**Product brief: robotic lawn mower**

**Who it is for**
- Owners of small gardens who want the lawn kept short without doing it themselves.
- We build for DIY chains, which sell it under their own names as an entry-level mower. It runs through our own lines, and its tooling is spread over three years' output.

**What it does**
- Mows by itself inside a wire loop that the owner lays, and drives back to its dock to charge.
- Backs off when it meets an obstacle.
- Cuts at least 200 mm wide.
- The owner sets the cutting height, from 30 to 50 mm.
- Travels at 0.3 m/s or more and climbs a 25 % slope.

**Ratings**
- 25.2 V supply, 100 W mean draw in long grass, one hour per charge.
- Each driven wheel takes 6 N m at stall.
- Any control that is turned by hand survives 2 N m at either end of its range.

**Size and mass**
- At most 650 mm long, 450 mm wide and 300 mm high.
- At most 14 kg, so that one person can carry it.

**Dock (already tooled, not part of this job)**
- It meets two studs on the centreline of the nose, 102 and 136 mm above the ground, 8 mm across and 8 mm proud.
- It supplies 29.4 V at 1.5 A.

**Safety and environment**
- EN 50636-2-107 for robotic mowers.
- The blades stand still within 2 s of a stop command or of the mower being lifted.
- It lives outdoors all season in sun, rain and wet clippings: IP24.

**Volume and cost**
- 20,000 a year.
- Factory cost of no more than €180, tooling included.

**Service**
- The owner changes blades and battery with ordinary hand tools.

**Design reasoning**

**What slope, grass and hands demand**

I design for 12 kg. On a 25 % slope the weight pulls back with 12 × 9.81 × 0.243 = 29 N. Rolling in grass at a tenth of the load adds 11 N, so the wheels must push with 40 N.

I aim to put two thirds of the weight on the driven wheels, 39 N on each. For a drop off a kerb I take three times that, 120 N.

**Choices that fix the layout**

| Question | Taken | Alternative | Why the alternative loses |
|---|---|---|---|
| Drive and steering | Two driven rear wheels, two casters | Four driven wheels | It would grip better, but two wheels already have the torque, 52 N against 40 N, and two more gearmotors with drivers would take a large part of the €180 |
| Cutting height | Cutting unit moves in a fixed body | Body moves on its wheels | The dock studs would move up to 20 mm with the setting |
| Height control | Hand screw | Motor | Cost: it would serve a setting that is rarely changed |
| Cutter | Three small swinging blades | Rigid steel bar, 230 × 40 × 2 mm | At 3,000 rpm the bar stores about 31 J; one swinging blade carries 1.8 J and folds back |
| Obstacle sensing | Shell that floats on the chassis | Wheel current alone | The wheels push until they slip, with 2 × 39 = 78 N at a friction of 1 |

The disc sits between the axle and the casters. A caster sweeps about 60 mm round its swivel, which lies 190 mm from the spindle. That leaves about 7 mm to the blade shield's 122 mm radius.

**What each axis needs and gets**

| Axis | Needs | Gets |
|---|---|---|
| Drive wheel | 20 N × 0.115 m = 2.3 N m on the slope | 3 N m rated, 6 N m peak |
| Blade spindle | 0.2 N m assumed in long grass, 63 W | 70 W at 3,000 rpm = 0.22 N m; 0.33 N m peak |
| Height screw | Locks under load, survives 2 N m | 3 mm lead on 12 mm: a 5° thread, which friction holds |

A 3,500 rpm brushed motor with a 110:1 planetary reducer turns the wheel at 32 rpm, or 0.38 m/s on a 115 mm rolling radius.

**Getting 6 N m into a plastic wheel**

The wheel's middle lies 43 mm outside the gearbox flange. A kerb knock there would put 5 N m of bending on the gearbox's own bearings. A separate 12 mm shaft in two 6001 bearings takes it instead. The outer bearing sees 120 × 30 / 14 = 257 N, which is little for its size. A tang passes on only the torque.

Two flats on the shaft press on the hub with about 34 MPa on average at 6 N m. Glass-filled PP would creep under that, so the hub is sintered stainless steel. Its six splines spread the torque to about 6 MPa in the wheel. The nut clamps metal on metal.

**Blades that move in height but stay guarded**

The blade motor stands in a cup that slides on two 8 mm rods. One guide fits closely; the other has 0.5 mm of play and only stops rotation, so an error of 0.2 mm in the rods' spacing doesn't make the pair bind. Ten turns of the screw move the blades from 55 to 25 mm. At each end the nut runs against a stop on the screw itself. The jamming force stays between those two, and only the 2 N m goes on to the rods, about 20 N each.

The shield travels with the blades. Its teeth reach 8 mm below the cutting edges at every setting, with gaps of 9 to 10 mm. A rolling rubber bellows closes the opening round the cup.

**A shell that feels a knock**

Shell and bumper ride on four sprung posts and move back 12 mm before rubber buffers stop them. I estimate 16 N to start and 63 N at the buffers, still to be tested. Magnets in the shell pass over Hall sensors.

The stop button sits on this moving shell and its switch on the fixed cover. The button therefore presses through a blade 20 mm long, which still covers the switch's centre after 15 mm of shell travel.

When the mower is lifted, the casters drop 9 mm and take a magnet away from a sensor. Lifted by the tail it still stands on them, so the rear needs a lift sensor of its own, and a test of it. The accelerometer can't replace it: a tilt clear of a 25 % slope lets the tail, 400 mm behind the casters, rise 400 × 0.243 = 97 mm with the blades running.

**Materials and processes at 20,000 a year**

A €90,000 chassis tool adds €1.50 to each of 60,000 mowers, so moulding wins for nearly every large piece. It asks for draft of 0.6 to 2° and even walls, here mostly 2.5 to 4 mm.

| Pieces | Material | Process |
|---|---|---|
| Shell, stop button, hub caps | ASA, for sun | Injection moulding |
| Bumper, blade shield | PP, tough | Injection moulding |
| Chassis, drive wheels, combs, bellows ring | PP-GF30 | Injection moulding |
| Bearing housings, motor carrier, blade disc, height knob | PA6-GF30, stiffer | Injection moulding; housing seats milled, carrier guides reamed |
| Inner cover, battery hatch; board holder | ABS; ABS V0 | Injection moulding |
| Bushes, posts, height nut, latch bolt | Acetal, slides dry | Injection moulding; nut tapped |
| Wheel shafts, height screw | Stainless 303 | Turning, milling |
| Wheel hubs | Stainless steel | Sintering |
| Caster forks | Steel DC01, zinc-plated | Stamping |
| Blades | Stainless 420 | Stamping, hardening, grinding |
| Bellows | EPDM | Rubber moulding |

Gearmotors, blade motor, battery pack, bearings, lip seals, switches and connectors are bought.

**Power, stop chain and leads**

The pack holds 25.2 V × 6 Ah = 151 Wh in 14 cells of the 18650 size, and at 80 % health still 121 Wh. With 4 Ah it would fall from 101 to 81 Wh, 19 Wh short of the hour. At the dock's 1.5 A it charges for at least 4 hours. The stop switch feeds the relays and the blade's gate supply. Relays that have let go part the motors from their bridges and short them, the blade motor through resistors, so braking needs no supply.

The main board stands upright behind the cutting unit. The blade motor's lead has a loop for the 30 mm of travel. The shell's leads end in one sealed plug under the deck.

**Building and servicing it**

1. Casters, gearmotors and bearing housings go into the chassis.
2. The guide rods and cutting unit drop in from above, then the boards.
3. Fourteen screws close the inner cover on its seal.
4. Bellows, combs, shield, disc, battery and hatch follow from below.
5. Wheels and the finished shell come next, and the blades last.

The owner reaches each blade by one screw and the battery by four. Four bolts and the plug free the shell without opening the sealed tub.

**Check against the brief**

| Target | Verdict |
|---|---|
| 650 × 450 × 300 mm | Met: 577 × 391 × 272 mm |
| 14 kg | To be weighed; 12 kg is the design figure |
| Cut 200 mm wide | Met: 229 mm |
| Height 30 to 50 mm | Met: 25 to 55 mm |
| 0.3 m/s | Met: 0.38 m/s at rated motor speed |
| 25 % slope | Torque is enough; grip to be tested, as it needs a friction of about 0.5 on wet grass |
| 25.2 V | Met |
| 100 W, one hour | Energy is enough: 151 Wh, and 121 Wh at 80 % health; whether the blade motor stays cool enough for the hour is to be tested; the pack costs more than one of 4 Ah and charges longer |
| 6 N m at a wheel | To be tested; hub and splines are lightly stressed, and the gearbox's 5 mm tang, the weakest section, sees about 80 MPa shear |
| 2 N m on the height control | To be tested; about 46 MPa shear in the screw's neck |
| Dock studs | Met: 102 and 136 mm high, 8 mm across, 8 mm proud |
| Backs off from obstacles | To be tested |
| Mows inside a wire loop, drives back to the dock | To be tested, with the two pick-up coils on the sensor board |
| Blades still in 2 s, EN 50636-2-107, IP24, a season outdoors | Missed when lifted by the tail, until the rear has its own lift sensor; all else to be tested |
| Blade and battery change | Met: screws, and one plug at the pack |
| 20,000 a year | Processes chosen for it |
| €180 | Not costed: pieces, tooling and assembly must be priced before release; served by two-wheel drive, the hand-set height and moulded pieces |

Weak spots that stay open:
- The shell floats backward only. A hit on flank or tail shows only in the wheel motors' current and the accelerometer. A child there could be pushed with up to 78 N, so the controller halts the mower and waits until the blade motor's Hall sensors show a standstill before it reverses or turns on the spot, which costs mowing time. The shell must also give sideways and forward, with sensors for both, unless trials on flank and tail show that current and accelerometer stop the mower in time.
- At the lowest setting the shield's teeth run 17 mm above the ground and can touch humps. Ending the travel at 30 mm, the brief's lowest, would lift them to 22 mm; mowing rough lawns has to settle it.
- The blade motor sits in a closed cup. A thermistor lets the controller ease off before it overheats, at the cost of cutting power. A heat run has to show whether it gives 0.2 N m for the full hour; if not, the cup needs a way to shed heat.

**The tail senses too little**

The model that follows has no lift sensor at the rear. That holds up the mower's release, because a running blade can cut. What the sensor feels has still to be worked out: the drive wheels are fixed to the chassis and don't drop as the casters do. Either they get some sprung travel, or a feeler rides on the ground behind them. It must notice a slow lift and yet not trip on every hump.

design.py (build123d, millimetres) builds the pieces and their assembly, and ends with product, the parts list, where each made piece names the folder of its shop programs. Its other words: bodies: what moves as one, the first standing still; joins: how the copies of a body hold; joints: a tree, each at 0 in the pose drawn; after: joints that move first; holds_by: the pair that keeps a setting, or hand, or load; lifted: off the floor for this move; stops: copies that meet at the end of a range; couples: gears, screws, belts and cables; followers: pushed along until they touch; rolls: how it runs on the floor; springs: their two ends; cables: drawn only; order: each copy with the way it comes from, and how far; show: about six seconds of the product at work; along: threaded on before the wire is fixed; slings: cloth or cord fast to two bodies; yearly: how many are made in a year; spec: the ratings, loads, sizes and flows of such a product; turn: leaves its place by turning; drives: what moves each axis; tools: tool points with their payload; unit: two parts of one bought reducer or screw. Part 1 of 4:

FILE: design.py
"""Robotic lawn mower: two driven rear wheels, two casters, a three-blade disc and a floating shell.

x points forward, y to the mower's left and z up; the origin lies on the ground between the drive wheels.
"""

from functools import cache
from itertools import accumulate
from math import cos, radians, sin, tan

from build123d import *


# Walls, draft, and the holes and bosses of the two thread-forming screws
WALL, STOUT, THIN, RIB = 3.5, 4.0, 2.5, 2.0
DRAFT, LEAST_DRAFT, SHELL_DRAFT, LEAD = 1.0, 0.6, 2.0, 0.6
BIG, BIG_PILOT, BIG_CLEAR, BIG_BOSS, BIG_DEPTH = 4.2, 3.3, 4.6, 9.0, 14
SMALL, SMALL_PILOT, SMALL_CLEAR, SMALL_BOSS = 2.9, 2.3, 3.3, 6.4
SIDES = (1, -1)  # left, right

# Shell: a dome with two valleys, on a drafted plan. Plans give the left half as (x, y, corner radius), creases as (x, y, z)
SHELL_WALL, SKIRT_Z, SKY, CREASE_BLEND, RIM_BLEND = 3.8, 101, 280, 10, 2.5
SHELL_PLAN = [(446, 0, 245), (371, 129, 10), (322, 149, 300), (272, 164, 14), (270, 189, 0), (225, 193, 3), (218, 190, 3), (90, 195.5, 500),
              (-73, 195.5, 32), (-114, 127, 300), (-137, 62, 5)]
DOME = [(-150, 260, 1500), (-45, 261, 1400), (90, 252.5, 1050), (230, 231.5, 720), (340, 210.5, 660), (430, 182.5, 680)]  # x, crown, radius across
RIDGE = [(-74, 2, 262), (-36, 30, 263), (4, 62, 262), (52, 61, 261.5), (120, 57, 254), (232, 50, 236), (310, 47, 221), (388, 44, 201), (440, 44, 215)]
RIDGE_FOOT = [(-110, 8, 253), (-66, 44, 251), (-18, 96, 246), (50, 96, 240), (120, 95, 231), (221, 91, 216), (296, 86, 205), (354, 81, 196.5), (440, 81, 215)]
VALLEY = [(-150, 24, 259), (-102, 78, 251), (-50, 143, 242), (28, 142, 240.5), (107, 141, 224.5), (195, 141, 212), (276, 122, 203), (342, 102, 197), (440, 102, 215)]
FENDER = [(-150, 172, 249), (-108, 172, 246.5), (-58, 172, 244), (20, 172, 242), (100, 172, 228), (197, 172, 221.5), (272, 172, 215.5), (334, 172, 203), (440, 172, 215)]
SHOULDER = [(-150, 205, 247), (-110, 205, 245), (-68, 205, 244), (13, 205, 236), (93, 205, 231.5), (200, 205, 232), (270, 205, 224), (330, 205, 206), (440, 205, 215)]
POCKET_Y, POCKET_OUT = 143, 215
POCKET = [(130, 131, 123, 171, 247), (172, 126, 113, 178, 254), (204, 116, 99, 183, 260), (262, 92, 62, 192, 270)]  # z; x of the rear and the front wall, inside and outside
ARCH = [(-150, 226, 0), (-26, 218, 200), (69, 200, 24), (80, 165, 90), (82, SKIRT_Z, 18)]  # x, z, radius
ARCH_Y, TAIL_X, TAIL_Z = 126, -84, 127
NOTCH_PLAN = [(-64, 40, 10), (-160, 73, 0)]
RECESS_PLAN, RECESS_Z = [(-44, 26, 6), (-80, 47, 0)], 245  # the notch runs on round the stop button's plinth
NOTCH_Z, GRIP_Y, GRIP_Z = 200, 56, 172  # floor of the notch and hand opening in the tail
SEAM_X, SEAM_LEAN, SEAM = 261, 6, 0.5
LEDGE_Z, LEDGE_W, BUMPER_SCREWS = 165, 14, [(303, 163), (361, 141), (407, 58)]
SHELL_RIB_Y, SHELL_RIB = 76, [(-60, 240), (100, 226), (230, 205), (340, 188)]  # lower edge as (x, z)
RAIN_LEAD, LEAD_GRIPS = 3, [(-30, 240), (90, 229.5), (200, 212.5), (310, 195)]  # (x, z) where fins wedge the rain sensor's lead against the left rib

# Bumper
BUMPER_PLAN = [(479, 0, 284), (389, 153, 12), (335, 176, 260), (240, 192, 0)]
BUMPER_Z, BUMPER_SLOPE, BUMPER_TOE, BUMPER_WALL, BUMPER_BLEND = 94, 1.5, 425, 4, 2.5  # the lower edge rises behind the toe
CROWN_X, CROWN_Z, CROWN_R = 165, 230, 730
BAND_Z, BAND_FOOT, BAND_PROUD, BAND_GAP = 131, 103, 3.0, 22
CHEEK_X, CHEEK_Z = (318, 321, 352, 360), 174  # the band rises over each caster
FAIRING, FAIRING_PROUD = [(290, 80), (323, 178), (335, 178), (335, 80)], 1.2  # a low wedge behind each cheek, as (x, z)
CONTACT_Z, CONTACT_D, CONTACT_OUT = (102, 136), 8, 8
CONTACT_THREAD, CONTACT_STUD, CONTACT_NECK, CONTACT_RELIEF = 5, 18, (6.5, BUMPER_WALL + 0.2), (3.8, 2)
CONTACT_HOLE = CONTACT_NECK[0] - 0.08
EYE_Z, EYE_D, EYE_PITCH = 156, 7, 12

# Lid and latch knob
LID_PLAN, LID_GAP = [(232, 56, 2), (120, 65, 900), (14, 67, 2)], 0.8
PAD_FOOT, PAD_TOP = [(217, 29, 5), (110, 41, 700), (0, 43, 0)], [(206, 17, 3), (110, 29, 700), (0, 31, 0)]
PAD_H, PAD_Z, PAD_TILT = 6.5, 264, 7
LATCH_PLAN, LATCH_SEAT, LATCH_TOP = [(45, 0, 40), (38, 21, 3), (9, 22, 3)], 265.8, 272.5
# Hinge and latch
HATCHWAY, TROUGH_X, TROUGH_Z = [(210, 47, 3), (17, 47, 6)], (207, 234.3), 212.5
HINGE_X, HINGE_Z, HINGE_PIN, HINGE_PIN_L, BLOCK_Y, EAR_W, LUG_W, LID_OPEN = 223, 225.5, 3, 55, 22, 6, 4, 90
BLOCK_X, BLOCK_TOP, BLOCK_SCREWS, DRAINS = (211, 225.9), 222.5, [(218, 10)], [(218, 45)]
LID_RIB = [(HINGE_X, SKY), (HINGE_X - 3, HINGE_Z - 1), (HINGE_X - 58, 241), (HINGE_X - 59, SKY)]  # (x, z)
LATCH_STEMS, LATCH_TRAVEL, RAIL_Z, LATCH_RIB_X = [(23.5, 0), (32.5, 0)], 4.5, 259.5, 56
BOLT_X, BOLT_W, BOLT_Z, BOLT_TOP, CATCH_X, CATCH_Z = (17.6, 38), 12, 246.5, RAIL_Z - 0.2, 13.8, 252
LATCH_SPRING = (5, 0.45, LATCH_RIB_X - BOLT_X[1])  # outside, wire, fitted length

# Stop button
STOP_X, STOP_D, STOP_TOP = -28, 46, 269
PLINTH_Z, PLINTH_D, PLINTH_EARS = 263.5, 55, 46
STOP_TRAVEL, WELL_Z, STEM_Y, STEM_D, PLUNGER_L, PLUNGER_Z, FREE_TRAVEL = 4, 246, 10, 7, 20, 231, 0.7
STOP_CEILING = STOP_TOP - WALL
STOP_SPRING = (37, 1.8, STOP_CEILING - WELL_Z)

# Drive wheels; z of a wheel runs outward from its inner face
AXLE_X, AXLE_Z, RIM_R, WHEEL_W, WHEEL_Y, WHEEL_CROWN, WHEEL_TURN = -7, 115, 108, 28, 144, 33, 5
STUDS, STUD_D, STUD_ROWS = 16, 8.5, (22.5, 5.5)
STUD_POCKET = (RIM_R + 0.3, AXLE_Z - 2, -1.5, 1.5)  # cores each stud from the inner side
WINDOW = [(42, -17, 2), (86, -29, 17), (96, 0, 36), (86, 29, 17), (42, 17, 2), (48, 0, 36)]
SLOT = [(30, -6.5, 2), (64, -7.5, 90), (92, -19, 4), (96, 0, 60), (92, 19, 4), (64, 7.5, 90), (30, 6.5, 2)]
SLOTS, SLOT_FLOOR, CAP_D, CAP_SEAT = 4, 11, 49, 31.5
NUT_WELL_D, NUT_SEAT, HUB_END, HUB_D = 41, 19, 8, 28
SPLINE, SPLINE_TEETH, SPLINE_TOOTH, SPLINE_FLANGE, WHEEL_WASHER = (17, 22), 6, 5, (26, 2), (8.4, 24, 2)
FINGER_R, FINGER_W, FINGER_T, BARB, CAP_CATCH = 17.5, 7, 1.6, 0.7, NUT_SEAT - STOUT - 0.1

# Wheel drives, with the y of each face from the chassis outward
SEAT_Y, SEAT_W, GASKET_T, GASKET_FITTED, FLANGE_W, FLANGE_T, FLANGE_HOLES, GASKET_STOP = 110, 66, 1, 0.8, 62, 4, 50, 7.4
GEARBOX_D, GEARBOX_L, MOTOR_D, MOTOR_L, ENCODER_L, RATIO = 42, 40, 38, 48, 9, 110
SPIGOT_L, TANG_W, TANG_L = 2, 5, 5
SHAFT_D, SHAFT_FLATS, COLLAR_D, SHAFT_THREAD, SHAFT_SEAT, SHAFT_END = 12, 9, 17, 8, WHEEL_Y + NUT_SEAT - 2.5, 175
BEARING_D, BEARING_W, SPACER_D, SPACER_L, SEAL_W = 28, 8, 16, 6, 5  # bearings 6001, lip seal 16 x 28 x 5
FLANGE_Y = SEAT_Y + GASKET_FITTED
HOUSING_Y = FLANGE_Y + FLANGE_T
COLLAR_Y = HOUSING_Y + SPIGOT_L + 0.7
HUB_Y = WHEEL_Y + HUB_END
BEARING_Y = (HUB_Y - 2 * (SPACER_L + BEARING_W), HUB_Y - SPACER_L - BEARING_W)
BEARING_SEAT, SEAT_L, SEAL_GAP = BEARING_D - 0.05, BEARING_W - 1.5, 0.3
HOUSING_L, HOUSING_SHOULDER = BEARING_Y[1] + BEARING_W + SEAL_GAP + SEAL_W - HOUSING_Y, BEARING_Y[0] + BEARING_W - HOUSING_Y
SEAT_SCREWS = [(a * FLANGE_HOLES / 2, b * FLANGE_HOLES / 2) for a in SIDES for b in SIDES]

# Casters
SWIVEL_X, SWIVEL_Y, TRAIL, CASTER_R, CASTER_W = 298, 114, 28, 32.5, 24
CASTER_HUB_R, GUARD_R, CASTER_AXLE = 24.5, 19.7, 6
FORK_T, FORK_W, FORK_Z, FORK_EYE, FORK_X, FORK_BEND = 2.5, 27, 71, 9, (-37, 15), 2.5
FORK_RIB, FORK_RIB_AT = (9, 14, 1.2, 2), (-26, 52.5)  # embossed in each leg: width, length, height and corner of its top; its x and z
JOURNAL_D, STEM, STEM_COLLAR, STEM_THREAD, STEM_END, CASTER_DROP = 10, 10, (16, 3), 8, 60, 9
BUSH_D, BUSH_SEAT, BUSH_L, BUSH_FLANGE, TOWER_D, TOWER_TOP, TOWER_RIB = 14, 8, 13, 2, 21, 124, (250, 334.5)
TOWER_FOOT = FORK_Z + FORK_T + STEM_COLLAR[1] + BUSH_FLANGE
CLIP_Z, CLIP_GROOVE = TOWER_TOP + BUSH_FLANGE + CASTER_DROP, 8
STEM_TOP = CLIP_Z + 5

# Comb guards; angles about the spindle, from straight ahead
SPINDLE_X, COMB_R, COMB_Z, COMB_ROOT = 146, 137, 40, 74
COMB_SPAN, COMB_GAPS, COMB_FIRST, COMB_PITCH, COMB_GAP = (50, 130), 4, 75, 9.5, (10, 17)
COMB_SCREWS = [(-40, 87), (0, 87), (40, 87)]

# Chassis and inner cover
TUB_PLAN = [(356, 78, 60), (326, 136, 20), (272, 136, 20), (228, 101, 20), (-45, 101, 10), (-55, 79, 8), (-100, 79, 12)]
RIM_Z, RIM_W, TONGUE, APRON, DECK_Z, BAY_Z, BAY_X = 150, 14, 3, 42, 100, 79, 42
COVER_SCREWS = [(364, 52), (304, 144), (212, 109), (128, 109), (44, 109), (-50, 107), (-108, 50)]
COVER_Z, COVER_WALL, CORD_T, CORD_FITTED = 178, 3.8, 4, 2.7
CONSOLE_PLAN, CONSOLE_Z = [(173, 68, 14), (-57, 68, 14)], 222
STEP_PLAN, STEP_Z = [(197, 52, 8), (150, 52, 8)], 202  # the console's lower step, for the main switch and the height gauge
TURRET_R, TURRET_Z, THROAT_R = 59, 124, 37
HANDLE_X, HANDLE_Y, BUFFER_Y, BUFFER_R, BUFFER = -127, 42, 32, 6, (8, 16, 10)  # the rubber sleeve: bore, outside, length
BATTERY_X, BATTERY, BATTERY_Z = -58, (42, 134, 70), 80
PAD_X, PAD, PAD_FITTED, BATTERY_SOCKET = BATTERY_X - 8, (20, 100, 4), 2.7, (BATTERY_X + 12.5, 29)
HATCH, HATCH_T, HATCH_SEAL, HATCH_SEAL_FITTED, HATCH_SCREWS = (76, 152), 3, 3, 2, [(-31, 45), (31, 45)]
HATCH_Z = BAY_Z - HATCH_SEAL_FITTED - HATCH_T
INLET_X, INLET_L, VENT, PANEL_HOLE, PANEL_FLAT = 335, 13, (-8, -82), 12.4, 5.3  # the inlet is the socket of the shell's harness
STOP_SWITCH_X, MAIN_SWITCH, ROCKER, RAIN_X, RAIN_L = STOP_X - 6, (183, 30), (12.8, 19.2), -112, 17

# Shell posts
POSTS, POST_TOP, POST_D, POST_FOOT = [(243, 147), (-70, 104)], 190, 14, 10
FLOAT, SLOT_TRAVEL = 12, 15  # until the bumper meets the rubber buffers; the slots leave these room to give
SLOT_PLAY = (0.3, 1.2)  # the left slots guide the shell; the right ones leave it room to grow in the sun
POST_SPRING, SPRING_Z, SPRING_SEAT, PEG_D = (7.2, 0.8, 30), RIM_Z + 6, 7.2, 4
INSERT_L, MAGNET, BUMP_MAGNETS, BUMP_AHEAD = 8, (8, 3), [(70, 55)], 4

# Cutting unit at its top setting
CUT_Z, CUT_TRAVEL, SCREW_LEAD = 55, 30, 3
BLADES, BLADE, BLADE_HOLE, BLADE_R, BLADE_BEVEL = 3, (36, 18, 1), 7, 87.5, 20
DISC_R, DISC_T, DISC_Z, DISC_CENTRE, DISC_BOLTS = 97, 3, CUT_Z + 1.4, CUT_Z + 9, 32
HUB_Z, HUB_FLANGE, HUB_BOSS, HUB_PILOT, SET_SCREW_SEAT = DISC_CENTRE + DISC_T, (42, 8), (20, 14), (16, 3.5), 12
SHIELD_R, SHIELD_Z, SHIELD_LIP, SHIELD_HOLE, SHIELD_BOLTS = 122, CUT_Z + 18, CUT_Z + 5, 46, 57
SKIRT_TEETH, SKIRT_GAP, SKIRT_FOOT = 38, (9, 10), CUT_Z - 8  # the shield's teeth stand round the blades at every height; gap at root and tip
CUP_R, CUP_WALL, CUP_FOOT, CUP_Z, CUP_TOP = 34, 3, SHIELD_Z + THIN, CUT_Z + 28, 166
CARRIER_PLAN = [(48, 12, 8), (12, 60, 8), (-12, 60, 8), (-48, 12, 8)]
BLADE_MOTOR_Z, BLADE_MOTOR_D, BLADE_MOTOR_L, BLADE_MOTOR_BOLTS, BLADE_SHAFT, BLADE_PILOT = CUP_Z + WALL, 57, 54, 38, 8, 25
MOTOR_SEAL, MOTOR_GROOVE = (46, 2), (2.7, 1.5)  # O-ring: bore and cord; its groove: width and depth
ROD_D, ROD_L, ROD_Y, ROD_Z, GUIDE_L, GUIDE_D, OVERRUN = 8, 90, 50, TURRET_Z + STOUT, 24, 14, 1
GUIDE_BORES = (8.1, 8.5)  # the left rod guides; the right one only stops the carrier turning
NUT_Z, NUT_L, BRIDGE_Z, NUT_SCREWS = 175.5, 24, 185.5, [(-41, 0), (41, 0)]
SCREW_D, SCREW_RELIEF, SCREW_COLLAR, SCREW_COLLAR_D, SCREW_NECK, SCREW_FLAT, SCREW_TAP, STOP_WASHER = 12, 6, 205, 16, 8, 0.8, 10, (5.3, 15, 1.2)
SCREW_TIP, SCREW_THREAD = NUT_Z - CUT_TRAVEL, CUT_TRAVEL + NUT_L - SCREW_RELIEF
KNOB_D, KNOB_H, KNOB_FLUTES, KNOB_TICKS = 40, 13, 12, 6  # a tick is 0.5 of cutting height
SCREW_TOP = CONSOLE_Z + KNOB_H - THIN
GAUGE, GAUGE_PIN, GAUGE_Z, GAUGE_GRIP, GAUGE_STEP, WIPER = (34, -16), (5, 65), 172, 10, 5, (10, 3)  # a pin on the carrier shows the height against a stair of 5 mm steps
WIPER_Z = STEP_Z + 1
BELLOWS_T, BELLOWS_Z, BELLOWS_CREST, BELLOWS_ROLL, COLLAR_L, CLIP_W = 1.2, CUP_FOOT + 3, TURRET_Z - 4, (35, 53), 8, 7
BELLOWS_BEAD, BELLOWS_SQUEEZE = (60.2, 62.5, 2.6), 0.85  # the bead round its flange: inside, outside, height
RING_R, RING_T, RING_SCREWS, RING_BOLTS = (56, 75), 4.5, 6, 138

# Boards and their sockets; u and v are a board's own x and y
BOARD_T, BOARD_R, BOARD_HOLE = 1.6, 3, 3.2
MAIN_X, MAIN_Z, MAIN = 56, 139, (168, 64)
MAIN_HOLES = [(u, v) for u in (-79, -27, 27, 79) for v in (-27, 10)]
HOLDER_X, HOLDER_Y = 61, 96
KEYPAD_X, KEYPAD_Z, KEYPAD = 70, 207.1, (92, 120)
KEYPAD_HOLES = [(u, v) for u in (-41, 41) for v in (-42, 42)] + [(-20, -12), (-20, 12), (0, -42), (0, 42)]
KEYS, KEY_HOLE, DISPLAY_U, DISPLAY, KEYPAD_SOCKET = [(u, v) for u in (-32, -8) for v in (-24, 0, 24)], 18, 22, (27, 66, 9.5), (20, -47)
FILM, DISPLAY_GAP, BUZZER, BUZZER_ROOM, SOUND_HOLE = (96, 92, 0.2), 1.5, (-20, 39), 14, 5
SENSOR_X, SENSOR_Z, SENSOR = SWIVEL_X - 6, STEM_TOP + 6, (36, 244)
SENSOR_HOLES, COIL_U, COIL_Y, SENSOR_SOCKET = [(-12, -94), (12, -34), (-12, 34), (12, 94)], 8, 60, (-8, -78)
PIN_PITCH, SOCKET_H, PLUG_H, SOCKET_V = 3, 9.9, 17, 23  # Micro-Fit 3.0: two rows, or one for an odd number of poles
# Poles, and u on the main board. No two are alike but the wheel motors', whose leads reach only their own end
SOCKETS = {"left motor": (6, -74), "shell": (5, -54), "battery": (4, -36.5), "main switch": (3, -21.5), "stop": (2, -8),
           "blade motor": (10, 9), "keypad": (12, 33), "sensors": (8, 55), "right motor": (6, 74)}


def slope(height, angle=DRAFT):
    return abs(height) * tan(radians(angle))


def whole(half):
    """A symmetric outline from its left half."""
    return [*half, *((x, -y, r) for x, y, r in reversed(half) if y)]


def oblong(x0, x1, y0, y1, r=0):
    return [(x0, y0, r), (x1, y0, r), (x1, y1, r), (x0, y1, r)]


def centred(length, width, r=0, x=0, y=0):
    return oblong(x - length / 2, x + length / 2, y - width / 2, y + width / 2, r)


def pairs(places):
    """Each place on the left, and its twin on the right."""
    return [(x, side * y) for x, y in places for side in (1, -1)]


def polar(r, angle):
    return r * cos(radians(angle)), r * sin(radians(angle))


def outline(corners, z=0, grow=0, plane=Plane.XY):
    """A sketch through corners (x, y, radius), z above its plane and grown all round by grow."""
    points = [Vector(c[0], c[1], z) for c in corners]
    hand = 1 if sum(a.cross(b).Z for a, b in zip(points, points[1:] + points[:1])) > 0 else -1
    bends = []
    for k, corner in enumerate(corners):
        into, out = (points[k] - points[k - 1]).normalized(), (points[(k + 1) % len(points)] - points[k]).normalized()
        tip = points[k] + (into + out).cross(Vector(0, 0, hand)) * (grow / (1 + into.dot(out)))
        if len(corner) < 3 or not corner[2]:
            bends.append([tip])
            continue
        r = max(corner[2] + (grow if into.cross(out).Z * hand > 0 else -grow), 0.4)
        half = radians(into.get_angle(out)) / 2
        bends.append([tip - into * r * tan(half), tip + (out - into).normalized() * (r / cos(half) - r), tip + out * r * tan(half)])
    edges = []
    for bend, after in zip(bends, bends[1:] + bends[:1]):
        if len(bend) > 1:
            edges.append(Edge.make_three_point_arc(*bend))
        edges.append(Edge.make_line(bend[-1], after[0]))
    return Face(Wire(edges)).transform_shape(plane.reverse_transform)


def walls(corners, z0, z1, grow=0, draft=DRAFT, plane=Plane.XY):
    """The two sketches of a drafted prism: at its size at z0, and narrowing toward z1."""
    return [outline(corners, z0, grow, plane), outline(corners, z1, grow - slope(z1 - z0, draft), plane)]


def section(*points):
    """Half a section through the z axis, from (radius, z) or (radius, z, corner radius)."""
    return outline(points, plane=Plane.XZ)


def side_view(points, y=0):
    """A sketch from (x, z) or (x, z, corner radius), at y."""
    return outline(points, -y, plane=Plane.XZ)


class Peg(BasePartObject):
    """A round boss or core pin along z: d across at z0, narrowing toward z1."""

    def __init__(self, d, z0, z1, draft=LEAST_DRAFT, mode=Mode.ADD):
        base = Plane((0, 0, z0), x_dir=(1, 0, 0), z_dir=(0, 0, z1 - z0))
        height = abs(z1 - z0)
        solid = Solid.make_cone(d / 2, d / 2 - slope(height, draft), height, base) if draft else Solid.make_cylinder(d / 2, height, base)
        super().__init__(solid, mode=mode)


class Bore(BasePartObject):
    """A cored hole along z from its mouth at z0 to z1, with a lead-in."""

    def __init__(self, d, z0, z1, draft=LEAST_DRAFT, lead=LEAD, mode=Mode.SUBTRACT):
        way, r = (1 if z1 > z0 else -1), d / 2
        cut = section((0, z0), (r + lead, z0), (r, z0 + way * lead), (r - slope(z1 - z0, draft), z1), (0, z1))
        super().__init__(Solid.revolve(cut, 360, Axis.Z), mode=mode)


class Web(BasePartObject):
    """A drafted rib or pad on the plan x0..x1, y0..y1 at z0, narrowing toward z1."""

    def __init__(self, x0, x1, y0, y1, z0, z1, r=0, draft=LEAST_DRAFT, mode=Mode.ADD):
        ends = walls(oblong(x0, x1, y0, y1, r), z0, z1, draft=draft)
        super().__init__(Solid.make_loft([f.outer_wire() for f in ends], ruled=True), mode=mode)


def creased(part, least, most=180):
    """The middle and the edge of each crease at which a part's faces meet at an angle between least and most."""
    normals = {}
    for face in part.faces():
        for edge in face.edges():
            normals.setdefault(edge, []).append(face.normal_at(edge @ 0.5))
    return [(edge @ 0.5, edge) for edge, pair in normals.items() if len(pair) == 2 and least < pair[0].get_angle(pair[1]) < most]


def keyed_hole():
    """A panel hole with two flats, which keep an M12 fitting from turning."""
    with BuildSketch() as hole:
        Circle(PANEL_HOLE / 2)
        Rectangle(2 * PANEL_FLAT + 0.3, PANEL_HOLE + 1, mode=Mode.INTERSECT)
    return hole.sketch


def axles(turn=0):
    """The left and the right end of the rear axle: z points outward, and is the distance from the mower's middle."""
    return [Location((AXLE_X, 0, AXLE_Z), (-90 * side, 0, -turn * side)) for side in SIDES]


# ---------------------------------------------------------------- shell and bumper

@cache
def dome(drop=0):
    """All that lies under the crowned top, lowered by drop."""
    half = SHOULDER[0][1] - 2
    with BuildPart() as body:
        for x, crown, r in DOME:
            rise = half**2 / (2 * r)
            with BuildSketch(Plane.YZ.offset(x)):
                with BuildLine():
                    arc = SagittaArc((-half, crown - drop - rise), (half, crown - drop - rise), rise)
                    Polyline(arc @ 1, (half, 0), (-half, 0), arc @ 0)
                make_face()
        loft()
    return body.part


@cache
def valleys(drop=0):
    """All that lies under the ridge, the valleys, the fenders and the shoulders, ruled from crease to crease."""
    creases, stations, wires = (RIDGE, RIDGE_FOOT, VALLEY, FENDER, SHOULDER), [x for x, _, _ in RIDGE_FOOT], []
    for side, crease in [(-1, c) for c in reversed(creases)] + [(1, c) for c in creases]:
        p = [Vector(x, side * y, z - drop) for x, y, z in crease]
        frame = [p[-2], p[-1], Vector(p[-1].X, p[-1].Y, -10), Vector(-170, p[0].Y, -10), Vector(-170, p[0].Y, NOTCH_Z + 15), p[0]]
        wires.append(Wire([Edge.make_spline(p[:3], parameters=stations[:3]), Edge.make_spline(p[2:-1], parameters=stations[2:-1]),
                           *(Edge.make_line(a, b) for a, b in zip(frame, frame[1:]))]))
    return Solid.make_loft(wires, ruled=True)


def nose_plan():
    """The shell's nose alone, which the bumper wraps."""
    return whole([*SHELL_PLAN[:4], (SHELL_PLAN[4][0] - 3, 230, 0), (100, 230, 0)])


@cache
def shell_body(inset=0):
    """The shell as a solid; with inset, the room that lies so far inside its skin."""
    with BuildPart() as body:
        loft(walls(whole(SHELL_PLAN), SKIRT_Z - 1, SKY, -inset, SHELL_DRAFT), ruled=True)
        with BuildPart(mode=Mode.SUBTRACT):
            # side pockets and the notch between the rear shoulders
            loft([outline([(a, POCKET_Y - slope(z - POCKET[0][0], SHELL_DRAFT), 4), (c, POCKET_Y - slope(z - POCKET[0][0], SHELL_DRAFT), 5),
                           (d, POCKET_OUT), (b, POCKET_OUT)], z - inset * (1 if z == POCKET[0][0] else 0.2), inset) for z, a, b, c, d in POCKET])
            mirror(about=Plane.XZ)
            loft(walls(whole(NOTCH_PLAN), NOTCH_Z - inset, SKY, inset, -SHELL_DRAFT), ruled=True)
            loft(walls(whole(RECESS_PLAN), RECESS_Z - inset, SKY, inset, -SHELL_DRAFT), ruled=True)
        add(valleys(inset), mode=Mode.INTERSECT)
        add(dome(inset), mode=Mode.INTERSECT)
        if not inset:  # blends along the creases of the top, then round its rim from the tail's corners to the nose
            fillet([edge for at, edge in creased(body.part, 0.5, 30) if at.Z > NOTCH_Z and at.X < SWIVEL_X], CREASE_BLEND)
            fillet([edge for at, edge in creased(body.part, 45) if (at.Z > LEDGE_Z + 20 if at.X > 0 else at.Z > AXLE_Z * 2 and abs(at.Y) > SHELL_PLAN[-1][1] + 2)], RIM_BLEND)
        with BuildPart(), Locations((STOP_X, 0)):
            # winged plinth of the stop button
            if not inset:
                Peg(PLINTH_D, PLINTH_Z, RECESS_Z - 1, draft=-SHELL_DRAFT)
            thin = 0.65 * inset
            Web(thin - 9, 3 - thin, thin - PLINTH_EARS, PLINTH_EARS - thin, PLINTH_Z - 2 - thin, WELL_Z + 1, r=5 - thin, draft=-12)
        with BuildPart(mode=Mode.SUBTRACT):
            # rebate of the lid, the trough of its hinge and the button's well
            loft(walls(whole(LID_PLAN), TROUGH_Z, SKY, LID_GAP + inset - 0.3, -LEAST_DRAFT), ruled=True)
            add(dome(THIN + inset), mode=Mode.SUBTRACT)
            Web(TROUGH_X[0] - inset, TROUGH_X[1] + inset - 0.4, -LID_PLAN[0][1] - 3.5 - inset, LID_PLAN[0][1] + 3.5 + inset, TROUGH_Z - inset, SKY,
                r=2 + inset, draft=-DRAFT)
            with Locations((STOP_X, 0)):
                Peg(STOP_D + 0.6 + 1.4 * inset, WELL_Z - inset, SKY, draft=-LEAST_DRAFT)
    return body.part


def seam_line(gap=0):
    """The leaning joint between shell and bumper, as (x, z) up to the ledge."""
    return [(SEAM_X + gap - slope(SKIRT_Z - 60, SEAM_LEAN), 60), (SEAM_X + gap + slope(LEDGE_Z - SKIRT_Z, SEAM_LEAN), LEDGE_Z)]


@cache
def under_shell(rise=0, far=600):
    """What lies below the shell's lower edge: wheel arches, tail, skirt and nose; rise moves it up into the wall."""
    with BuildPart() as body:
        extrude(outline([(-far, ARCH[0][1]), *ARCH, (150, SKIRT_Z), (150, 60), (-far, 60)], -ARCH_Y, rise, Plane.XZ), far - ARCH_Y, dir=(0, 1, 0))
        mirror(about=Plane.XZ)
        extrude(outline([(-far, -100), (-far, TAIL_Z), (0, TAIL_Z), (10, SKIRT_Z), (SEAM_X, SKIRT_Z), seam_line()[1], (far, LEDGE_Z), (far, -100)], 0, rise, Plane.XZ),
                far, both=True)
        Web(-far, -100, -GRIP_Y - rise, GRIP_Y + rise, TAIL_Z - 5, GRIP_Z + rise, draft=10)
    return body.part


def grip_pitch(z):
    """From the middle of a shell rib to that of a fin which grips the lead at height z."""
    return RAIN_LEAD + 1.1 + 2 * slope(z - SHELL_RIB[-1][1], LEAST_DRAFT)


@cache
def make_shell():
    with BuildPart() as room:
        add(shell_body(SHELL_WALL))
        Web(-200, 500, -250, 250, SKIRT_Z - 5, SKIRT_Z - 0.5, draft=0)
        with BuildPart(mode=Mode.SUBTRACT):
            # gusseted bosses for the posts' inserts, and bosses for the bump magnets
            gusset = loft([outline(centred(12, 1.4), POST_TOP + 1), outline(centred(80, 3.2), SKY)], ruled=True, mode=Mode.PRIVATE)
            with Locations(*pairs(POSTS)):
                add(gusset)
                Peg(11, POST_TOP, SKY, draft=-LEAST_DRAFT)
                Peg(5.8, POST_TOP, SKY, mode=Mode.SUBTRACT)
                Bore(6, POST_TOP, POST_TOP + INSERT_L, 0, 0.3)
            with Locations(*pairs(BUMP_MAGNETS)):
                Peg(12, CONSOLE_Z + 2, SKY, draft=-LEAST_DRAFT)
                Peg(6.8, CONSOLE_Z + 2, SKY, mode=Mode.SUBTRACT)
                Bore(MAGNET[0] + 0.1, CONSOLE_Z + 2, CONSOLE_Z + 2 + MAGNET[1], 0, 0.3)
            # two ribs under the ridge
            with BuildPart():
                with Locations(*pairs([(0, SHELL_RIB_Y)])):
                    Web(SHELL_RIB[0][0], SHELL_RIB[-1][0], -0.6, 0.6, SHELL_RIB[-1][1], SKY, draft=-LEAST_DRAFT)
                with Locations(*((x, SHELL_RIB_Y + grip_pitch(z)) for x, z in LEAD_GRIPS)):
                    Web(-5, 5, -0.6, 0.6, SHELL_RIB[-1][1], SKY, draft=-LEAST_DRAFT)
                extrude(side_view([(SHELL_RIB[0][0] - 5, SKY), *SHELL_RIB, (SHELL_RIB[-1][0] + 5, SKY)]), 100, both=True, mode=Mode.INTERSECT)
            # inner walls of the wheel arches
            with Locations(*pairs([(0, ARCH_Y - 3)])):
                Web(-125, TAIL_X, -0.7, 0.7, TAIL_Z + 1, SKY, draft=-LEAST_DRAFT)
    with BuildPart() as shell:
        add(shell_body())
        # ledge that the bumper stands on
        loft(walls(whole([*SHELL_PLAN[:3], (SHELL_PLAN[3][0] + LEDGE_W + 8, SHELL_PLAN[3][1] - 7, 0)]), LEDGE_Z - 1, LEDGE_Z + WALL, LEDGE_W - 2), ruled=True)
        add(room.part, mode=Mode.SUBTRACT)
        for side in SIDES:  # two ribs in the trough shut the hinge pin in
            Web(HINGE_X - 8, HINGE_X + 1.6, side * (HINGE_PIN_L / 2 + 0.4), side * (HINGE_PIN_L / 2 + 0.4 + THIN), TROUGH_Z - 0.5, HINGE_Z + 1)
        with BuildPart(mode=Mode.SUBTRACT):
            add(under_shell())
            Web(SEAM_X - 3, SEAM_X + 30, SHELL_WALL - SHELL_PLAN[4][1] - 1.5, SHELL_PLAN[4][1] + 1.5 - SHELL_WALL, SKIRT_Z - 1, LEDGE_Z, draft=SHELL_DRAFT)
            loft(walls(whole(HATCHWAY), TROUGH_Z + 3, SKY, 0, -LEAST_DRAFT), ruled=True)
            with Locations(*pairs(BUMPER_SCREWS)):
                Peg(BIG_CLEAR, LEDGE_Z - 1, LEDGE_Z + WALL + 0.5, 0)
            with Locations(*pairs(BLOCK_SCREWS)):
                Peg(SMALL_CLEAR, TROUGH_Z - SHELL_WALL - 1, TROUGH_Z + 1, 0)
            with Locations(*pairs(DRAINS)):
                Peg(6, TROUGH_Z - SHELL_WALL - 1, TROUGH_Z + 1, 0)
            with Locations(*pairs([(STOP_X, STEM_Y)])):
                Bore(STEM_D + 0.4, WELL_Z, WELL_Z - SHELL_WALL - 1, 0, mode=Mode.ADD)
            with Locations((STOP_X, 0)):
                Web(-PLUNGER_L / 2 - 1, PLUNGER_L / 2 + 1, -2, 2, WELL_Z + 1, WELL_Z - SHELL_WALL - 1, r=1)
            extrude(Pos(RAIN_X, 0, NOTCH_Z) * keyed_hole(), -SHELL_WALL - 1)  # for the rain sensor
    return shell.part


def nose_x(z):
    """Where the middle of the bumper's face lies at height z."""
    return outline(whole(BUMPER_PLAN)).bounding_box().max.X - slope(z - BUMPER_Z + 3)


def buffer_x():
    """The centre of a chassis buffer's round tip: the bumper's inner face meets its rubber sleeve after the shell's float."""
    top = RIM_Z + BUFFER[2]
    face = BUMPER_PLAN[0][2] - slope(top - BUMPER_Z + 3)
    return nose_x(top) - face - FLOAT + ((face - BUMPER_WALL - BUFFER[1] / 2) ** 2 - BUFFER_Y**2) ** 0.5


@cache
def bumper_body(inset=0):
    """The bumper as a solid with its band; with inset, the room inside it."""
    plan, foot = whole(BUMPER_PLAN), BUMPER_Z - 3
    with BuildPart() as body:
        loft(walls(plan, foot, SKY, -inset), ruled=True)
        with BuildPart():
            loft(walls(plan, foot, SKY, BAND_PROUD - inset), ruled=True)
            band = [(CHEEK_X[0], foot - 9), (CHEEK_X[1], CHEEK_Z, 5), (CHEEK_X[2], CHEEK_Z, 5), (CHEEK_X[3], BAND_Z, 4), (500, BAND_Z), (500, foot - 9)]
            extrude(outline(band, 0, -inset, Plane.XZ), 300, both=True, mode=Mode.INTERSECT)
            Web(400, 500, -BAND_GAP - inset, BAND_GAP + inset, foot - 5, SKY, draft=-SHELL_DRAFT, mode=Mode.SUBTRACT)
        with BuildPart():
            loft(walls(plan, foot, SKY, FAIRING_PROUD - inset), ruled=True)
            extrude(outline(FAIRING, 0, -inset / 2, Plane.XZ), 300, both=True, mode=Mode.INTERSECT)
        with Locations(Location((CROWN_X, 0, CROWN_Z - CROWN_R), (90, 0, -90))):
            Sphere(CROWN_R - inset, mode=Mode.INTERSECT)
        if not inset:
            crown = body.faces().filter_by(GeomType.SPHERE).edges()
            fillet([edge for edge in crown if edge.length > 0.1 and edge.center().X > SEAM_X], BUMPER_BLEND)
    return body.part


def behind_bumper(grow=0):
    """All that lies behind the bumper's two ends."""
    step = SHELL_PLAN[3][0] - 1 + grow
    with BuildPart() as body:
        extrude(side_view([*seam_line(SEAM + grow), (step, LEDGE_Z), (step + slope(SKY - LEDGE_Z, LEAST_DRAFT), SKY), (100, SKY), (100, 60)]), 300, both=True)
    return body.part


@cache
def make_bumper():
    with BuildPart() as room:
        add(bumper_body(BUMPER_WALL))
        with BuildPart(mode=Mode.SUBTRACT), Locations(*pairs(BUMPER_SCREWS)):  # screw bosses
            Peg(BIG_BOSS - 1, LEDGE_Z + WALL, SKY, draft=-LEAST_DRAFT)
            Bore(BIG_PILOT, LEDGE_Z + WALL, LEDGE_Z + 45, draft=0.2)
    with BuildPart() as bumper:
        add(bumper_body())
        add(room.part, mode=Mode.SUBTRACT)
        with BuildPart(mode=Mode.SUBTRACT):
            # the band steps back along its foot
            Web(CHEEK_X[0] - 5, 500, -250, 250, BUMPER_Z - 9, BAND_FOOT, draft=0)
            loft(walls(whole(BUMPER_PLAN), BAND_FOOT, BUMPER_Z - 9, BAND_PROUD / 2, LEAST_DRAFT), ruled=True, mode=Mode.SUBTRACT)
            # room for the shell's nose, the joint behind and the lower edge
            loft(walls(nose_plan(), LEDGE_Z, SKY, SEAM - slope(LEDGE_Z - SKIRT_Z + 1, SHELL_DRAFT), SHELL_DRAFT), ruled=True)
            add(behind_bumper())
            extrude(side_view([(500, 0), (500, BUMPER_Z), (BUMPER_TOE, BUMPER_Z), (200, BUMPER_Z + slope(BUMPER_TOE - 200, BUMPER_SLOPE)), (200, 0)]), 300, both=True)
            with BuildSketch(Plane.YZ.offset(nose_x(EYE_Z) + 5)):
                with Locations(*((0, z) for z in CONTACT_Z)):
                    Circle(CONTACT_HOLE / 2)
                with Locations((0, EYE_Z)), GridLocations(EYE_PITCH, 0, 3, 1):
                    Circle(EYE_D / 2)
            extrude(amount=-12)
    return bumper.part


def make_charging_contact():
    """Its knurled neck is pressed into the bumper and is longer than the wall is thick, so the nuts clamp only metal."""
    r, stud, neck, relief = CONTACT_D / 2, CONTACT_THREAD / 2, CONTACT_NECK[0] / 2, CONTACT_RELIEF[0] / 2
    shoulder, run_out = -CONTACT_NECK[1], -CONTACT_NECK[1] - CONTACT_RELIEF[1]
    with BuildPart() as contact:
        revolve(section((0, -CONTACT_STUD), (stud - LEAD, -CONTACT_STUD), (stud, LEAD - CONTACT_STUD), (stud, run_out), (relief, run_out), (relief, shoulder), (neck, shoulder),
                        (neck, 0), (r, 0), (r, CONTACT_OUT, 2), (0, CONTACT_OUT)), Axis.Z)
    return contact.part


def make_shell_post():
    """Stands on z = 0; its foot runs in a slot of the chassis, and its peg carries the return spring."""
    top, peg = POST_TOP - RIM_Z, SPRING_Z - RIM_Z
    with BuildPart() as post:
        Peg(POST_D, peg, top)
        Peg(POST_D, peg, 0)
        Peg(POST_FOOT, 0, -WALL - 0.3)
        with Locations(Location((0, 0, peg), (0, -90, 0))):
            Peg(SPRING_SEAT, 0, SPRING_SEAT, draft=0)
            Peg(PEG_D, SPRING_SEAT, SPRING_SEAT + POST_SPRING[2] + 3, draft=0)
        Peg(6.2, -WALL - 0.3, top, mode=Mode.SUBTRACT)  # narrow at the top, where the post bears on the insert
    return post.part


# ---------------------------------------------------------------- lid, latch and stop button

@cache
def lid_body(inset=0):
    """The lid's top as a solid down to the ground; with inset, the room under it."""
    tilted = Plane(Location((0, 0, PAD_Z), (0, PAD_TILT, 0)))
    with BuildPart() as body:
        loft([outline(whole(PAD_FOOT), -7 - inset, -inset / 2, tilted), outline(whole(PAD_TOP), 7 - inset, -inset / 2, tilted)], ruled=True)
        add(dome(inset - PAD_H), mode=Mode.INTERSECT)
        add(dome(inset))
        if not inset:  # level seat of the latch knob
            loft(walls(whole(LATCH_PLAN), LATCH_SEAT, LATCH_SEAT - 3, -2, -12), ruled=True)
    return body.part


@cache
def make_lid():
    with BuildPart() as room:
        add(lid_body(THIN))
        with BuildPart(mode=Mode.SUBTRACT):
            # hinge lugs and their ribs, the bolt's rails and the fork that its spring bears on
            lug = [(HINGE_X - 4.3, SKY), (HINGE_X - 3.5, HINGE_Z - 3.5, 3.3), (HINGE_X + 2, HINGE_Z - 3.5, 3.3), (HINGE_X + 8, HINGE_Z + 1.5), (HINGE_X + 8.6, SKY)]
            extrude(side_view(lug), 2 * BLOCK_Y, dir=(0, 1, 0))
            Web(HINGE_X - 6, HINGE_X + 10, BLOCK_Y + 0.3, BLOCK_Y + LUG_W, HINGE_Z - 4, SKY, draft=-LEAST_DRAFT, mode=Mode.INTERSECT)
            with BuildPart():
                extrude(side_view(LID_RIB), 2 * BLOCK_Y, dir=(0, 1, 0))
                Web(LID_RIB[-1][0] - 1, HINGE_X, BLOCK_Y + 1.2, BLOCK_Y + 1.2 + RIB, HINGE_Z - 4, SKY, draft=-LEAST_DRAFT, mode=Mode.INTERSECT)
            Web(BOLT_X[0], BOLT_X[1] + LATCH_TRAVEL, 4, BOLT_W / 2, RAIL_Z, SKY, draft=-LEAST_DRAFT)
            Web(LATCH_RIB_X, LATCH_RIB_X + RIB, 1.6, BOLT_W / 2, BOLT_Z, SKY, draft=-LEAST_DRAFT)
            mirror(about=Plane.XZ)
    with BuildPart() as lid:
        loft(walls(whole(LID_PLAN), TROUGH_Z, SKY, 0, LEAST_DRAFT), ruled=True)
        add(lid_body(), mode=Mode.INTERSECT)
        add(room.part, mode=Mode.SUBTRACT)
        with BuildPart(mode=Mode.SUBTRACT):
            with Locations(Location((HINGE_X, 0, HINGE_Z), (90, 0, 0))):
                Cylinder(HINGE_PIN / 2 + 0.1, 2 * (BLOCK_Y + LUG_W + 1))
            with BuildSketch(Plane.XY.offset(RAIL_Z)):
                with Locations(((LATCH_STEMS[0][0] + LATCH_STEMS[1][0] + LATCH_TRAVEL) / 2, 0)):
                    SlotCenterToCenter(LATCH_STEMS[1][0] - LATCH_STEMS[0][0] + LATCH_TRAVEL, SMALL_BOSS + 0.2)
            extrude(amount=LATCH_SEAT - RAIL_Z + 1)
    return lid.part


def make_hinge_block():
    """Screwed into the shell's trough; its ears hold the pin, and its front face stops the open lid."""
    with BuildPart() as block:
        Web(*BLOCK_X, -BLOCK_Y, BLOCK_Y, TROUGH_Z, HINGE_Z + 3)
        fillet(block.edges().group_by(Axis.Z)[-1].filter_by(Axis.Y), 2.7)
        Web(BLOCK_X[0] - 1, BLOCK_X[1] + 1, EAR_W - BLOCK_Y, BLOCK_Y - EAR_W, BLOCK_TOP, SKY, draft=-LEAST_DRAFT, mode=Mode.SUBTRACT)
        with Locations(*pairs([(0, BLOCK_Y - EAR_W / 2)])):  # cores each ear behind the pin
            Web(BLOCK_X[0] - 1, HINGE_X - 3.5, -1, 1, BLOCK_TOP, SKY, draft=-LEAST_DRAFT, mode=Mode.SUBTRACT)
        Web(BLOCK_X[0] + RIB, BLOCK_X[1] - RIB, RIB - BLOCK_Y, BLOCK_Y - RIB, TROUGH_Z, BLOCK_TOP - RIB, r=1, mode=Mode.SUBTRACT)
        with Locations(*pairs(BLOCK_SCREWS)):
            Peg(SMALL_BOSS, BLOCK_TOP - 1, TROUGH_Z)
            Bore(SMALL_PILOT, TROUGH_Z, BLOCK_TOP, lead=0.3)
        with Locations(Location((HINGE_X, 0, HINGE_Z), (90, 0, 0))):
            Cylinder(HINGE_PIN / 2 - 0.05, 2 * BLOCK_Y, mode=Mode.SUBTRACT)
    return block.part


def make_latch_knob():
    with BuildPart() as knob:
        loft(walls(whole(LATCH_PLAN), LATCH_SEAT, LATCH_TOP, draft=20), ruled=True)
        fillet(knob.edges().group_by(Axis.Z)[-1], 0.8)
        loft(walls(whole(LATCH_PLAN), LATCH_SEAT, LATCH_TOP - RIB, -THIN - 0.5, 20), ruled=True, mode=Mode.SUBTRACT)
        with Locations(*LATCH_STEMS):
            Peg(SMALL_BOSS, LATCH_TOP - RIB, BOLT_TOP)
            Bore(SMALL_PILOT, BOLT_TOP, LATCH_TOP - RIB - 1, lead=0.3)
    return knob.part


def make_latch_bolt():
    with BuildPart() as bolt:
        for end in (BOLT_TOP, BOLT_Z):
            Web(*BOLT_X, -BOLT_W / 2, BOLT_W / 2, CATCH_Z, end)
        # the catch, with a ramp below so that the lid clicks shut
        extrude(side_view([(BOLT_X[0] + 1, BOLT_Z), (BOLT_X[0] + 1, CATCH_Z), (CATCH_X, CATCH_Z), (CATCH_X, CATCH_Z - 0.8), (BOLT_X[0], BOLT_Z)]), BOLT_W / 2 - 1, both=True)
        with Locations(Location((BOLT_X[1] - 1, 0, CATCH_Z), (0, 90, 0))):
            Peg(2.8, 0, LATCH_SPRING[2] + 3.5, draft=0)
        Web(BOLT_X[0] + RIB, BOLT_X[1] - RIB, RIB - BOLT_W / 2, BOLT_W / 2 - RIB, BOLT_Z, BOLT_TOP - THIN, r=1, mode=Mode.SUBTRACT)
        with Locations(*((x, y, BOLT_TOP) for x, y in LATCH_STEMS)):
            Hole(SMALL_CLEAR / 2, THIN + 1)
    return bolt.part


def make_stop_button():
    r, foot = STOP_D / 2, WELL_Z + STOP_TRAVEL
    with BuildPart() as button:
        lean = slope(STOP_TOP - foot, LEAST_DRAFT)
        revolve(section((r - THIN, foot), (r, foot), (r - lean, STOP_TOP - 1, 2.5), (r / 2, STOP_TOP, 90), (0, STOP_TOP), (0, STOP_CEILING), (r - THIN - lean, STOP_CEILING, 1)), Axis.Z)
        # two guide stems and the blade that presses the switch
        with Locations(*pairs([(0, STEM_Y)])):
            Peg(STEM_D + 0.2, STOP_CEILING, WELL_Z - SHELL_WALL)
            Bore(SMALL_PILOT, WELL_Z - SHELL_WALL, STOP_CEILING - 1, lead=0.3)
        Web(-PLUNGER_L / 2, PLUNGER_L / 2, -1.3, 1.3, STOP_CEILING, PLUNGER_Z + FREE_TRAVEL)
    return button.part


# ---------------------------------------------------------------- drive wheels

@cache
def wheel_body(inset=0):
    """The wheel as a solid about z, its inner face on z = 0; with inset, the room behind its face."""
    back, top, r = -inset, WHEEL_CROWN + 1, RIM_R - inset
    lean = slope(WHEEL_W / 2, LEAST_DRAFT)
    tread = [(r + lean, back)] if inset else [(r - lean, back), (r, WHEEL_W / 2)]
    with BuildPart() as body:
        revolve(section((0, back), *tread, (r - lean, WHEEL_W - inset, 1.5), (RIM_R - 10 - inset / 4, WHEEL_W - inset, 1), (RIM_R - 15 - inset / 4, WHEEL_CROWN - 2 - inset, 12),
                        (45, WHEEL_CROWN - inset, 300), (0, WHEEL_CROWN - inset)), Axis.Z)
        slot = loft(walls(SLOT, top, SLOT_FLOOR - inset, inset), ruled=True, mode=Mode.PRIVATE)
        window = loft(walls(WINDOW, top, back - 1, inset), ruled=True, mode=Mode.PRIVATE)
        with BuildPart(mode=Mode.SUBTRACT):
            with PolarLocations(0, SLOTS):
                add(slot)
            with PolarLocations(0, SLOTS, start_angle=180 / SLOTS):
                add(window)
            Peg(NUT_WELL_D + 2 * inset, top, NUT_SEAT - inset, DRAFT)
    return body.part


def spline(play=0):
    """The section of the teeth by which the metal hub drives the wheel."""
    with BuildSketch() as teeth:
        with PolarLocations(SPLINE[1] / 4, SPLINE_TEETH):
            RectangleRounded(SPLINE[1] / 2 + 2 * play, SPLINE_TOOTH + 2 * play, 0.8 + play)
        Circle(SPLINE[0] / 2 + play)
    return teeth.sketch


def shaft_bore():
    """The section of the hole that takes the wheel shaft's two flats."""
    with BuildSketch() as bore:
        Circle(SHAFT_D / 2 + 0.05)
        Rectangle(SHAFT_D + 1, SHAFT_FLATS + 0.1, mode=Mode.INTERSECT)
    return bore.sketch


def make_wheel_hub():
    """Takes the nut's clamping force and the flats' torque."""
    with BuildPart() as hub:
        Peg(SPLINE_FLANGE[0], HUB_END, HUB_END + SPLINE_FLANGE[1], 0)
        extrude(Plane.XY.offset(HUB_END) * spline(), NUT_SEAT - HUB_END)
        extrude(Plane.XY.offset(HUB_END) * shaft_bore(), NUT_SEAT - HUB_END, mode=Mode.SUBTRACT)
    return hub.part


@cache
def make_drive_wheel():
    boss_end = HUB_END + SPLINE_FLANGE[1]
    with BuildPart() as room:
        add(wheel_body(STOUT))
        with BuildPart(mode=Mode.SUBTRACT):  # boss and its gussets
            Peg(HUB_D, NUT_SEAT - 1, boss_end)
            with PolarLocations(0, SLOTS):
                Web(0, NUT_WELL_D / 2 + 1, -1.3, 1.3, NUT_SEAT - 1, boss_end + 1)
    with BuildPart() as wheel:
        add(wheel_body())
        with BuildPart():
            for row, z in enumerate(STUD_ROWS):
                with PolarLocations(RIM_R - 2, STUDS, start_angle=row * 180 / STUDS), Locations(Location((0, 0, z), (0, 90, 0))):
                    Peg(STUD_D, 0, AXLE_Z - RIM_R + 2, draft=8)
        add(room.part, mode=Mode.SUBTRACT)
        with BuildPart(mode=Mode.SUBTRACT):
            for row, z in enumerate(STUD_ROWS):
                with PolarLocations(0, STUDS, start_angle=row * 180 / STUDS):
                    Web(*STUD_POCKET, z - STUD_D / 2, z + 1.2, r=0.8, draft=DRAFT)
            Peg(CAP_D + 0.6, WHEEL_CROWN + 1, CAP_SEAT, DRAFT)
            # seat of the hub's teeth, and windows for the cap's fingers
            extrude(Plane.XY.offset(HUB_END) * spline(0.05), NUT_SEAT - HUB_END + 1)
            with PolarLocations(0, SLOTS, start_angle=180 / SLOTS):
                Web(FINGER_R - FINGER_T - 1.6, FINGER_R + 0.1, -FINGER_W / 2 - 0.4, FINGER_W / 2 + 0.4, NUT_SEAT - STOUT - 0.5, NUT_SEAT + 1, draft=-LEAST_DRAFT)
    return wheel.part

def make_hub_cap():
    r, catch = CAP_D / 2, CAP_CATCH
    with BuildPart() as cap:
        revolve(section((0, CAP_SEAT), (r, CAP_SEAT), (r - 0.1, CAP_SEAT + RIB, 1), (r / 2, CAP_SEAT + THIN, 100), (0, CAP_SEAT + THIN)), Axis.Z)
        inner = FINGER_R - FINGER_T  # snap fingers, ramped both ways so that the cap can be prised off
        with BuildPart(mode=Mode.PRIVATE) as finger:
            extrude(side_view([(inner - 0.3, CAP_SEAT + 1), (FINGER_R, CAP_SEAT + 1), (FINGER_R, catch), (FINGER_R + BARB + 0.1, catch - 0.4), (FINGER_R + BARB + 0.1, catch - 1),
                               (FINGER_R - 0.6, catch - 3.5), (inner, catch - 3.5)]), FINGER_W, both=True)
            Web(0, r, -FINGER_W / 2, FINGER_W / 2, CAP_SEAT + 1, catch - 4, mode=Mode.INTERSECT)
        with PolarLocations(0, SLOTS):
            add(finger.part)
    return cap.part


def make_wheel_shaft():
    """z is the distance from the mower's middle. The gearbox's tang drives the slot; two flats drive the wheel's hub."""
    r, collar, thread, seat = SHAFT_D / 2, COLLAR_D / 2, SHAFT_THREAD / 2, SHAFT_SEAT
    with BuildPart() as shaft:
        revolve(section((0, COLLAR_Y), (collar - LEAD, COLLAR_Y), (collar, COLLAR_Y + LEAD), (collar, BEARING_Y[0]), (r, BEARING_Y[0]), (r, seat - LEAD), (r - LEAD, seat),
                        (thread, seat), (thread, SHAFT_END - 0.8), (thread - 0.8, SHAFT_END), (0, SHAFT_END)), Axis.Z)
        with Locations(*pairs([(0, SHAFT_FLATS / 2 + 2)])):
            Web(-r, r, -2, 2, HUB_Y - 0.5, seat, draft=0, mode=Mode.SUBTRACT)
        Web(-collar, collar, -TANG_W / 2 - 0.05, TANG_W / 2 + 0.05, COLLAR_Y, COLLAR_Y + TANG_L - 0.3, draft=0, mode=Mode.SUBTRACT)
    return shaft.part


def make_shaft_spacer():
    bore, r = SHAFT_D / 2 + 0.05, SPACER_D / 2
    with BuildPart() as spacer:
        revolve(section((bore, 0), (r - 0.3, 0), (r, 0.3), (r, SPACER_L - 0.3), (r - 0.3, SPACER_L), (bore, SPACER_L)), Axis.Z)
    return spacer.part


def make_bearing_housing():
    """Centred on the gearbox's spigot; seats for two 6001 bearings and the lip seal."""
    with BuildPart() as housing:
        loft(walls(centred(FLANGE_W, FLANGE_W, 6), 0, FLANGE_T), ruled=True)
        Peg(BEARING_D + 6.4, 0, HOUSING_L)
        gusset = loft([outline(oblong(15, FLANGE_W / 2 - 1, -1.3, 1.3), FLANGE_T), outline(oblong(15, 17.5, -1, 1), HOUSING_L - 12)], ruled=True, mode=Mode.PRIVATE)
        with PolarLocations(0, 4):
            add(gusset)
        seat = HOUSING_SHOULDER - SEAT_L
        Bore(BEARING_SEAT + 2 * slope(seat, LEAST_DRAFT), 0, seat, lead=0.5)
        Peg(BEARING_SEAT, seat, HOUSING_SHOULDER, 0, Mode.SUBTRACT)
        Bore(BEARING_SEAT, HOUSING_L, HOUSING_SHOULDER + SPACER_L, 0, 0.5)
        for floor in (HOUSING_SHOULDER, HOUSING_SHOULDER + SPACER_L):
            Peg(BEARING_D - 2.6, floor, HOUSING_SHOULDER + SPACER_L / 2, DRAFT, Mode.SUBTRACT)
        with Locations(*SEAT_SCREWS):
            Hole(BIG_CLEAR / 2)
    return housing.part


def make_motor_gasket():
    with BuildPart() as gasket:
        with BuildSketch():
            RectangleRounded(FLANGE_W, FLANGE_W, 6)
            Circle(GEARBOX_D / 2 + 0.5, mode=Mode.SUBTRACT)
            with Locations(*SEAT_SCREWS):
                Circle(GASKET_STOP / 2 + 0.1, mode=Mode.SUBTRACT)
        extrude(amount=GASKET_T)
    return gasket.part


# ---------------------------------------------------------------- casters

def fork_leg(top):
    """A leg of the fork from height top down round the axle's eye."""
    with BuildSketch() as leg:
        with BuildLine():
            Line((FORK_X[0], top), (FORK_X[1], top))
            CenterArc((-TRAIL, CASTER_R), FORK_EYE, 180, 135)
            Polyline((FORK_X[1], top), (FORK_X[1], FORK_Z - FORK_BEND - 4), Vector(polar(FORK_EYE, -45)) + (-TRAIL, CASTER_R))
            Line((FORK_X[0], top), (FORK_X[0], CASTER_R))
        make_face()
        with Locations((-TRAIL, CASTER_R)):
            Circle(CASTER_AXLE / 2 + 0.1, mode=Mode.SUBTRACT)
    return leg.sketch


def make_caster_fork():
    """About its swivel axis, with z from the ground."""
    half, root = FORK_W / 2, FORK_Z - FORK_BEND
    with BuildPart() as fork:
        crown = [(-half - FORK_T, root - 1), (-half - FORK_T, FORK_Z + FORK_T, FORK_BEND + FORK_T), (half + FORK_T, FORK_Z + FORK_T, FORK_BEND + FORK_T), (half + FORK_T, root - 1),
                 (half, root - 1), (half, FORK_Z, FORK_BEND), (-half, FORK_Z, FORK_BEND), (-half, root - 1)]
        extrude(outline(crown, FORK_X[0], plane=Plane.YZ), FORK_X[1] - FORK_X[0], dir=(1, 0, 0))
        for side in SIDES:
            extrude(Plane.XZ.offset(-side * half) * fork_leg(root - 1), FORK_T, dir=(0, side, 0))
            width, length, height, corner = FORK_RIB
            rib = centred(width, length, corner, *FORK_RIB_AT)
            for face, mode in ((half + FORK_T, Mode.ADD), (half, Mode.SUBTRACT)):
                loft([outline(rib, -side * face, height, Plane.XZ), outline(rib, -side * (face + height), 0, Plane.XZ)], ruled=True, mode=mode)
        with Locations((0, 0, FORK_Z + FORK_T)):
            Hole(STEM_THREAD / 2 + 0.1, FORK_T)
    return fork.part


def make_caster_stem():
    r, thread, collar, seat = STEM / 2, STEM_THREAD / 2, STEM_COLLAR[0] / 2, FORK_Z + FORK_T
    with BuildPart() as stem:
        revolve(section((0, STEM_END), (thread - 0.8, STEM_END), (thread, STEM_END + 0.8), (thread, seat), (collar, seat, 0.4), (collar, seat + STEM_COLLAR[1], 0.4), (r, seat + STEM_COLLAR[1]),
                        (r, CLIP_Z), (CLIP_GROOVE / 2, CLIP_Z), (CLIP_GROOVE / 2, CLIP_Z + 1.05), (r, CLIP_Z + 1.05), (r, STEM_TOP - LEAD), (r - LEAD, STEM_TOP), (0, STEM_TOP)), Axis.Z)
    return stem.part


def make_caster_bush():
    """Longer than the caster's drop, so that the stem's collar and clip keep it in its tower even if the press fit relaxes."""
    with BuildPart() as bush:
        Peg(TOWER_D - 2, 0, -BUSH_FLANGE, draft=0)
        revolve(section((0, 0), (BUSH_D / 2 + 0.04, 0), (BUSH_D / 2 + 0.04, BUSH_SEAT - 1), (BUSH_D / 2 - 0.4, BUSH_SEAT), (BUSH_D / 2 - 0.6, BUSH_L), (0, BUSH_L)), Axis.Z)
        Bore(STEM + 0.62, -BUSH_FLANGE, BUSH_L)
    return bush.part


def make_tower_cap():
    """Stretched over a caster's tower and held down by the sensor board: water that creeps up the stem stays outside the tub."""
    skirt, top, bore = TOWER_TOP - 7, SENSOR_Z - 0.2, TOWER_D - 0.8
    with BuildPart() as cap:
        Peg(bore + 2 * RIB, skirt, top)
        fillet(cap.edges().group_by(Axis.Z)[-1], 1.5)
        Bore(bore, skirt, top - 1.8)
    return cap.part


def make_caster_hub():
    half, lean = CASTER_W / 2, slope(CASTER_W / 2)
    with BuildPart() as hub:
        # rim with a ridge that keys the tyre, web, and the boss that runs on the guards
        revolve(section((JOURNAL_D / 2 + 0.03, 0), (CASTER_HUB_R + 2.5, 0), (CASTER_HUB_R + 2.4, 1.5), (CASTER_HUB_R + lean, 1.5), (CASTER_HUB_R, half), (GUARD_R + 0.8 + lean, half),
                        (GUARD_R + 0.8, 1.5, 1), (8 + lean, 1.5, 1), (8, half - 0.6), (JOURNAL_D / 2 + 0.55, half - 0.6), (JOURNAL_D / 2 + 0.15, half - 1)), Axis.Z)
        mirror(about=Plane.XY)
    return hub.part
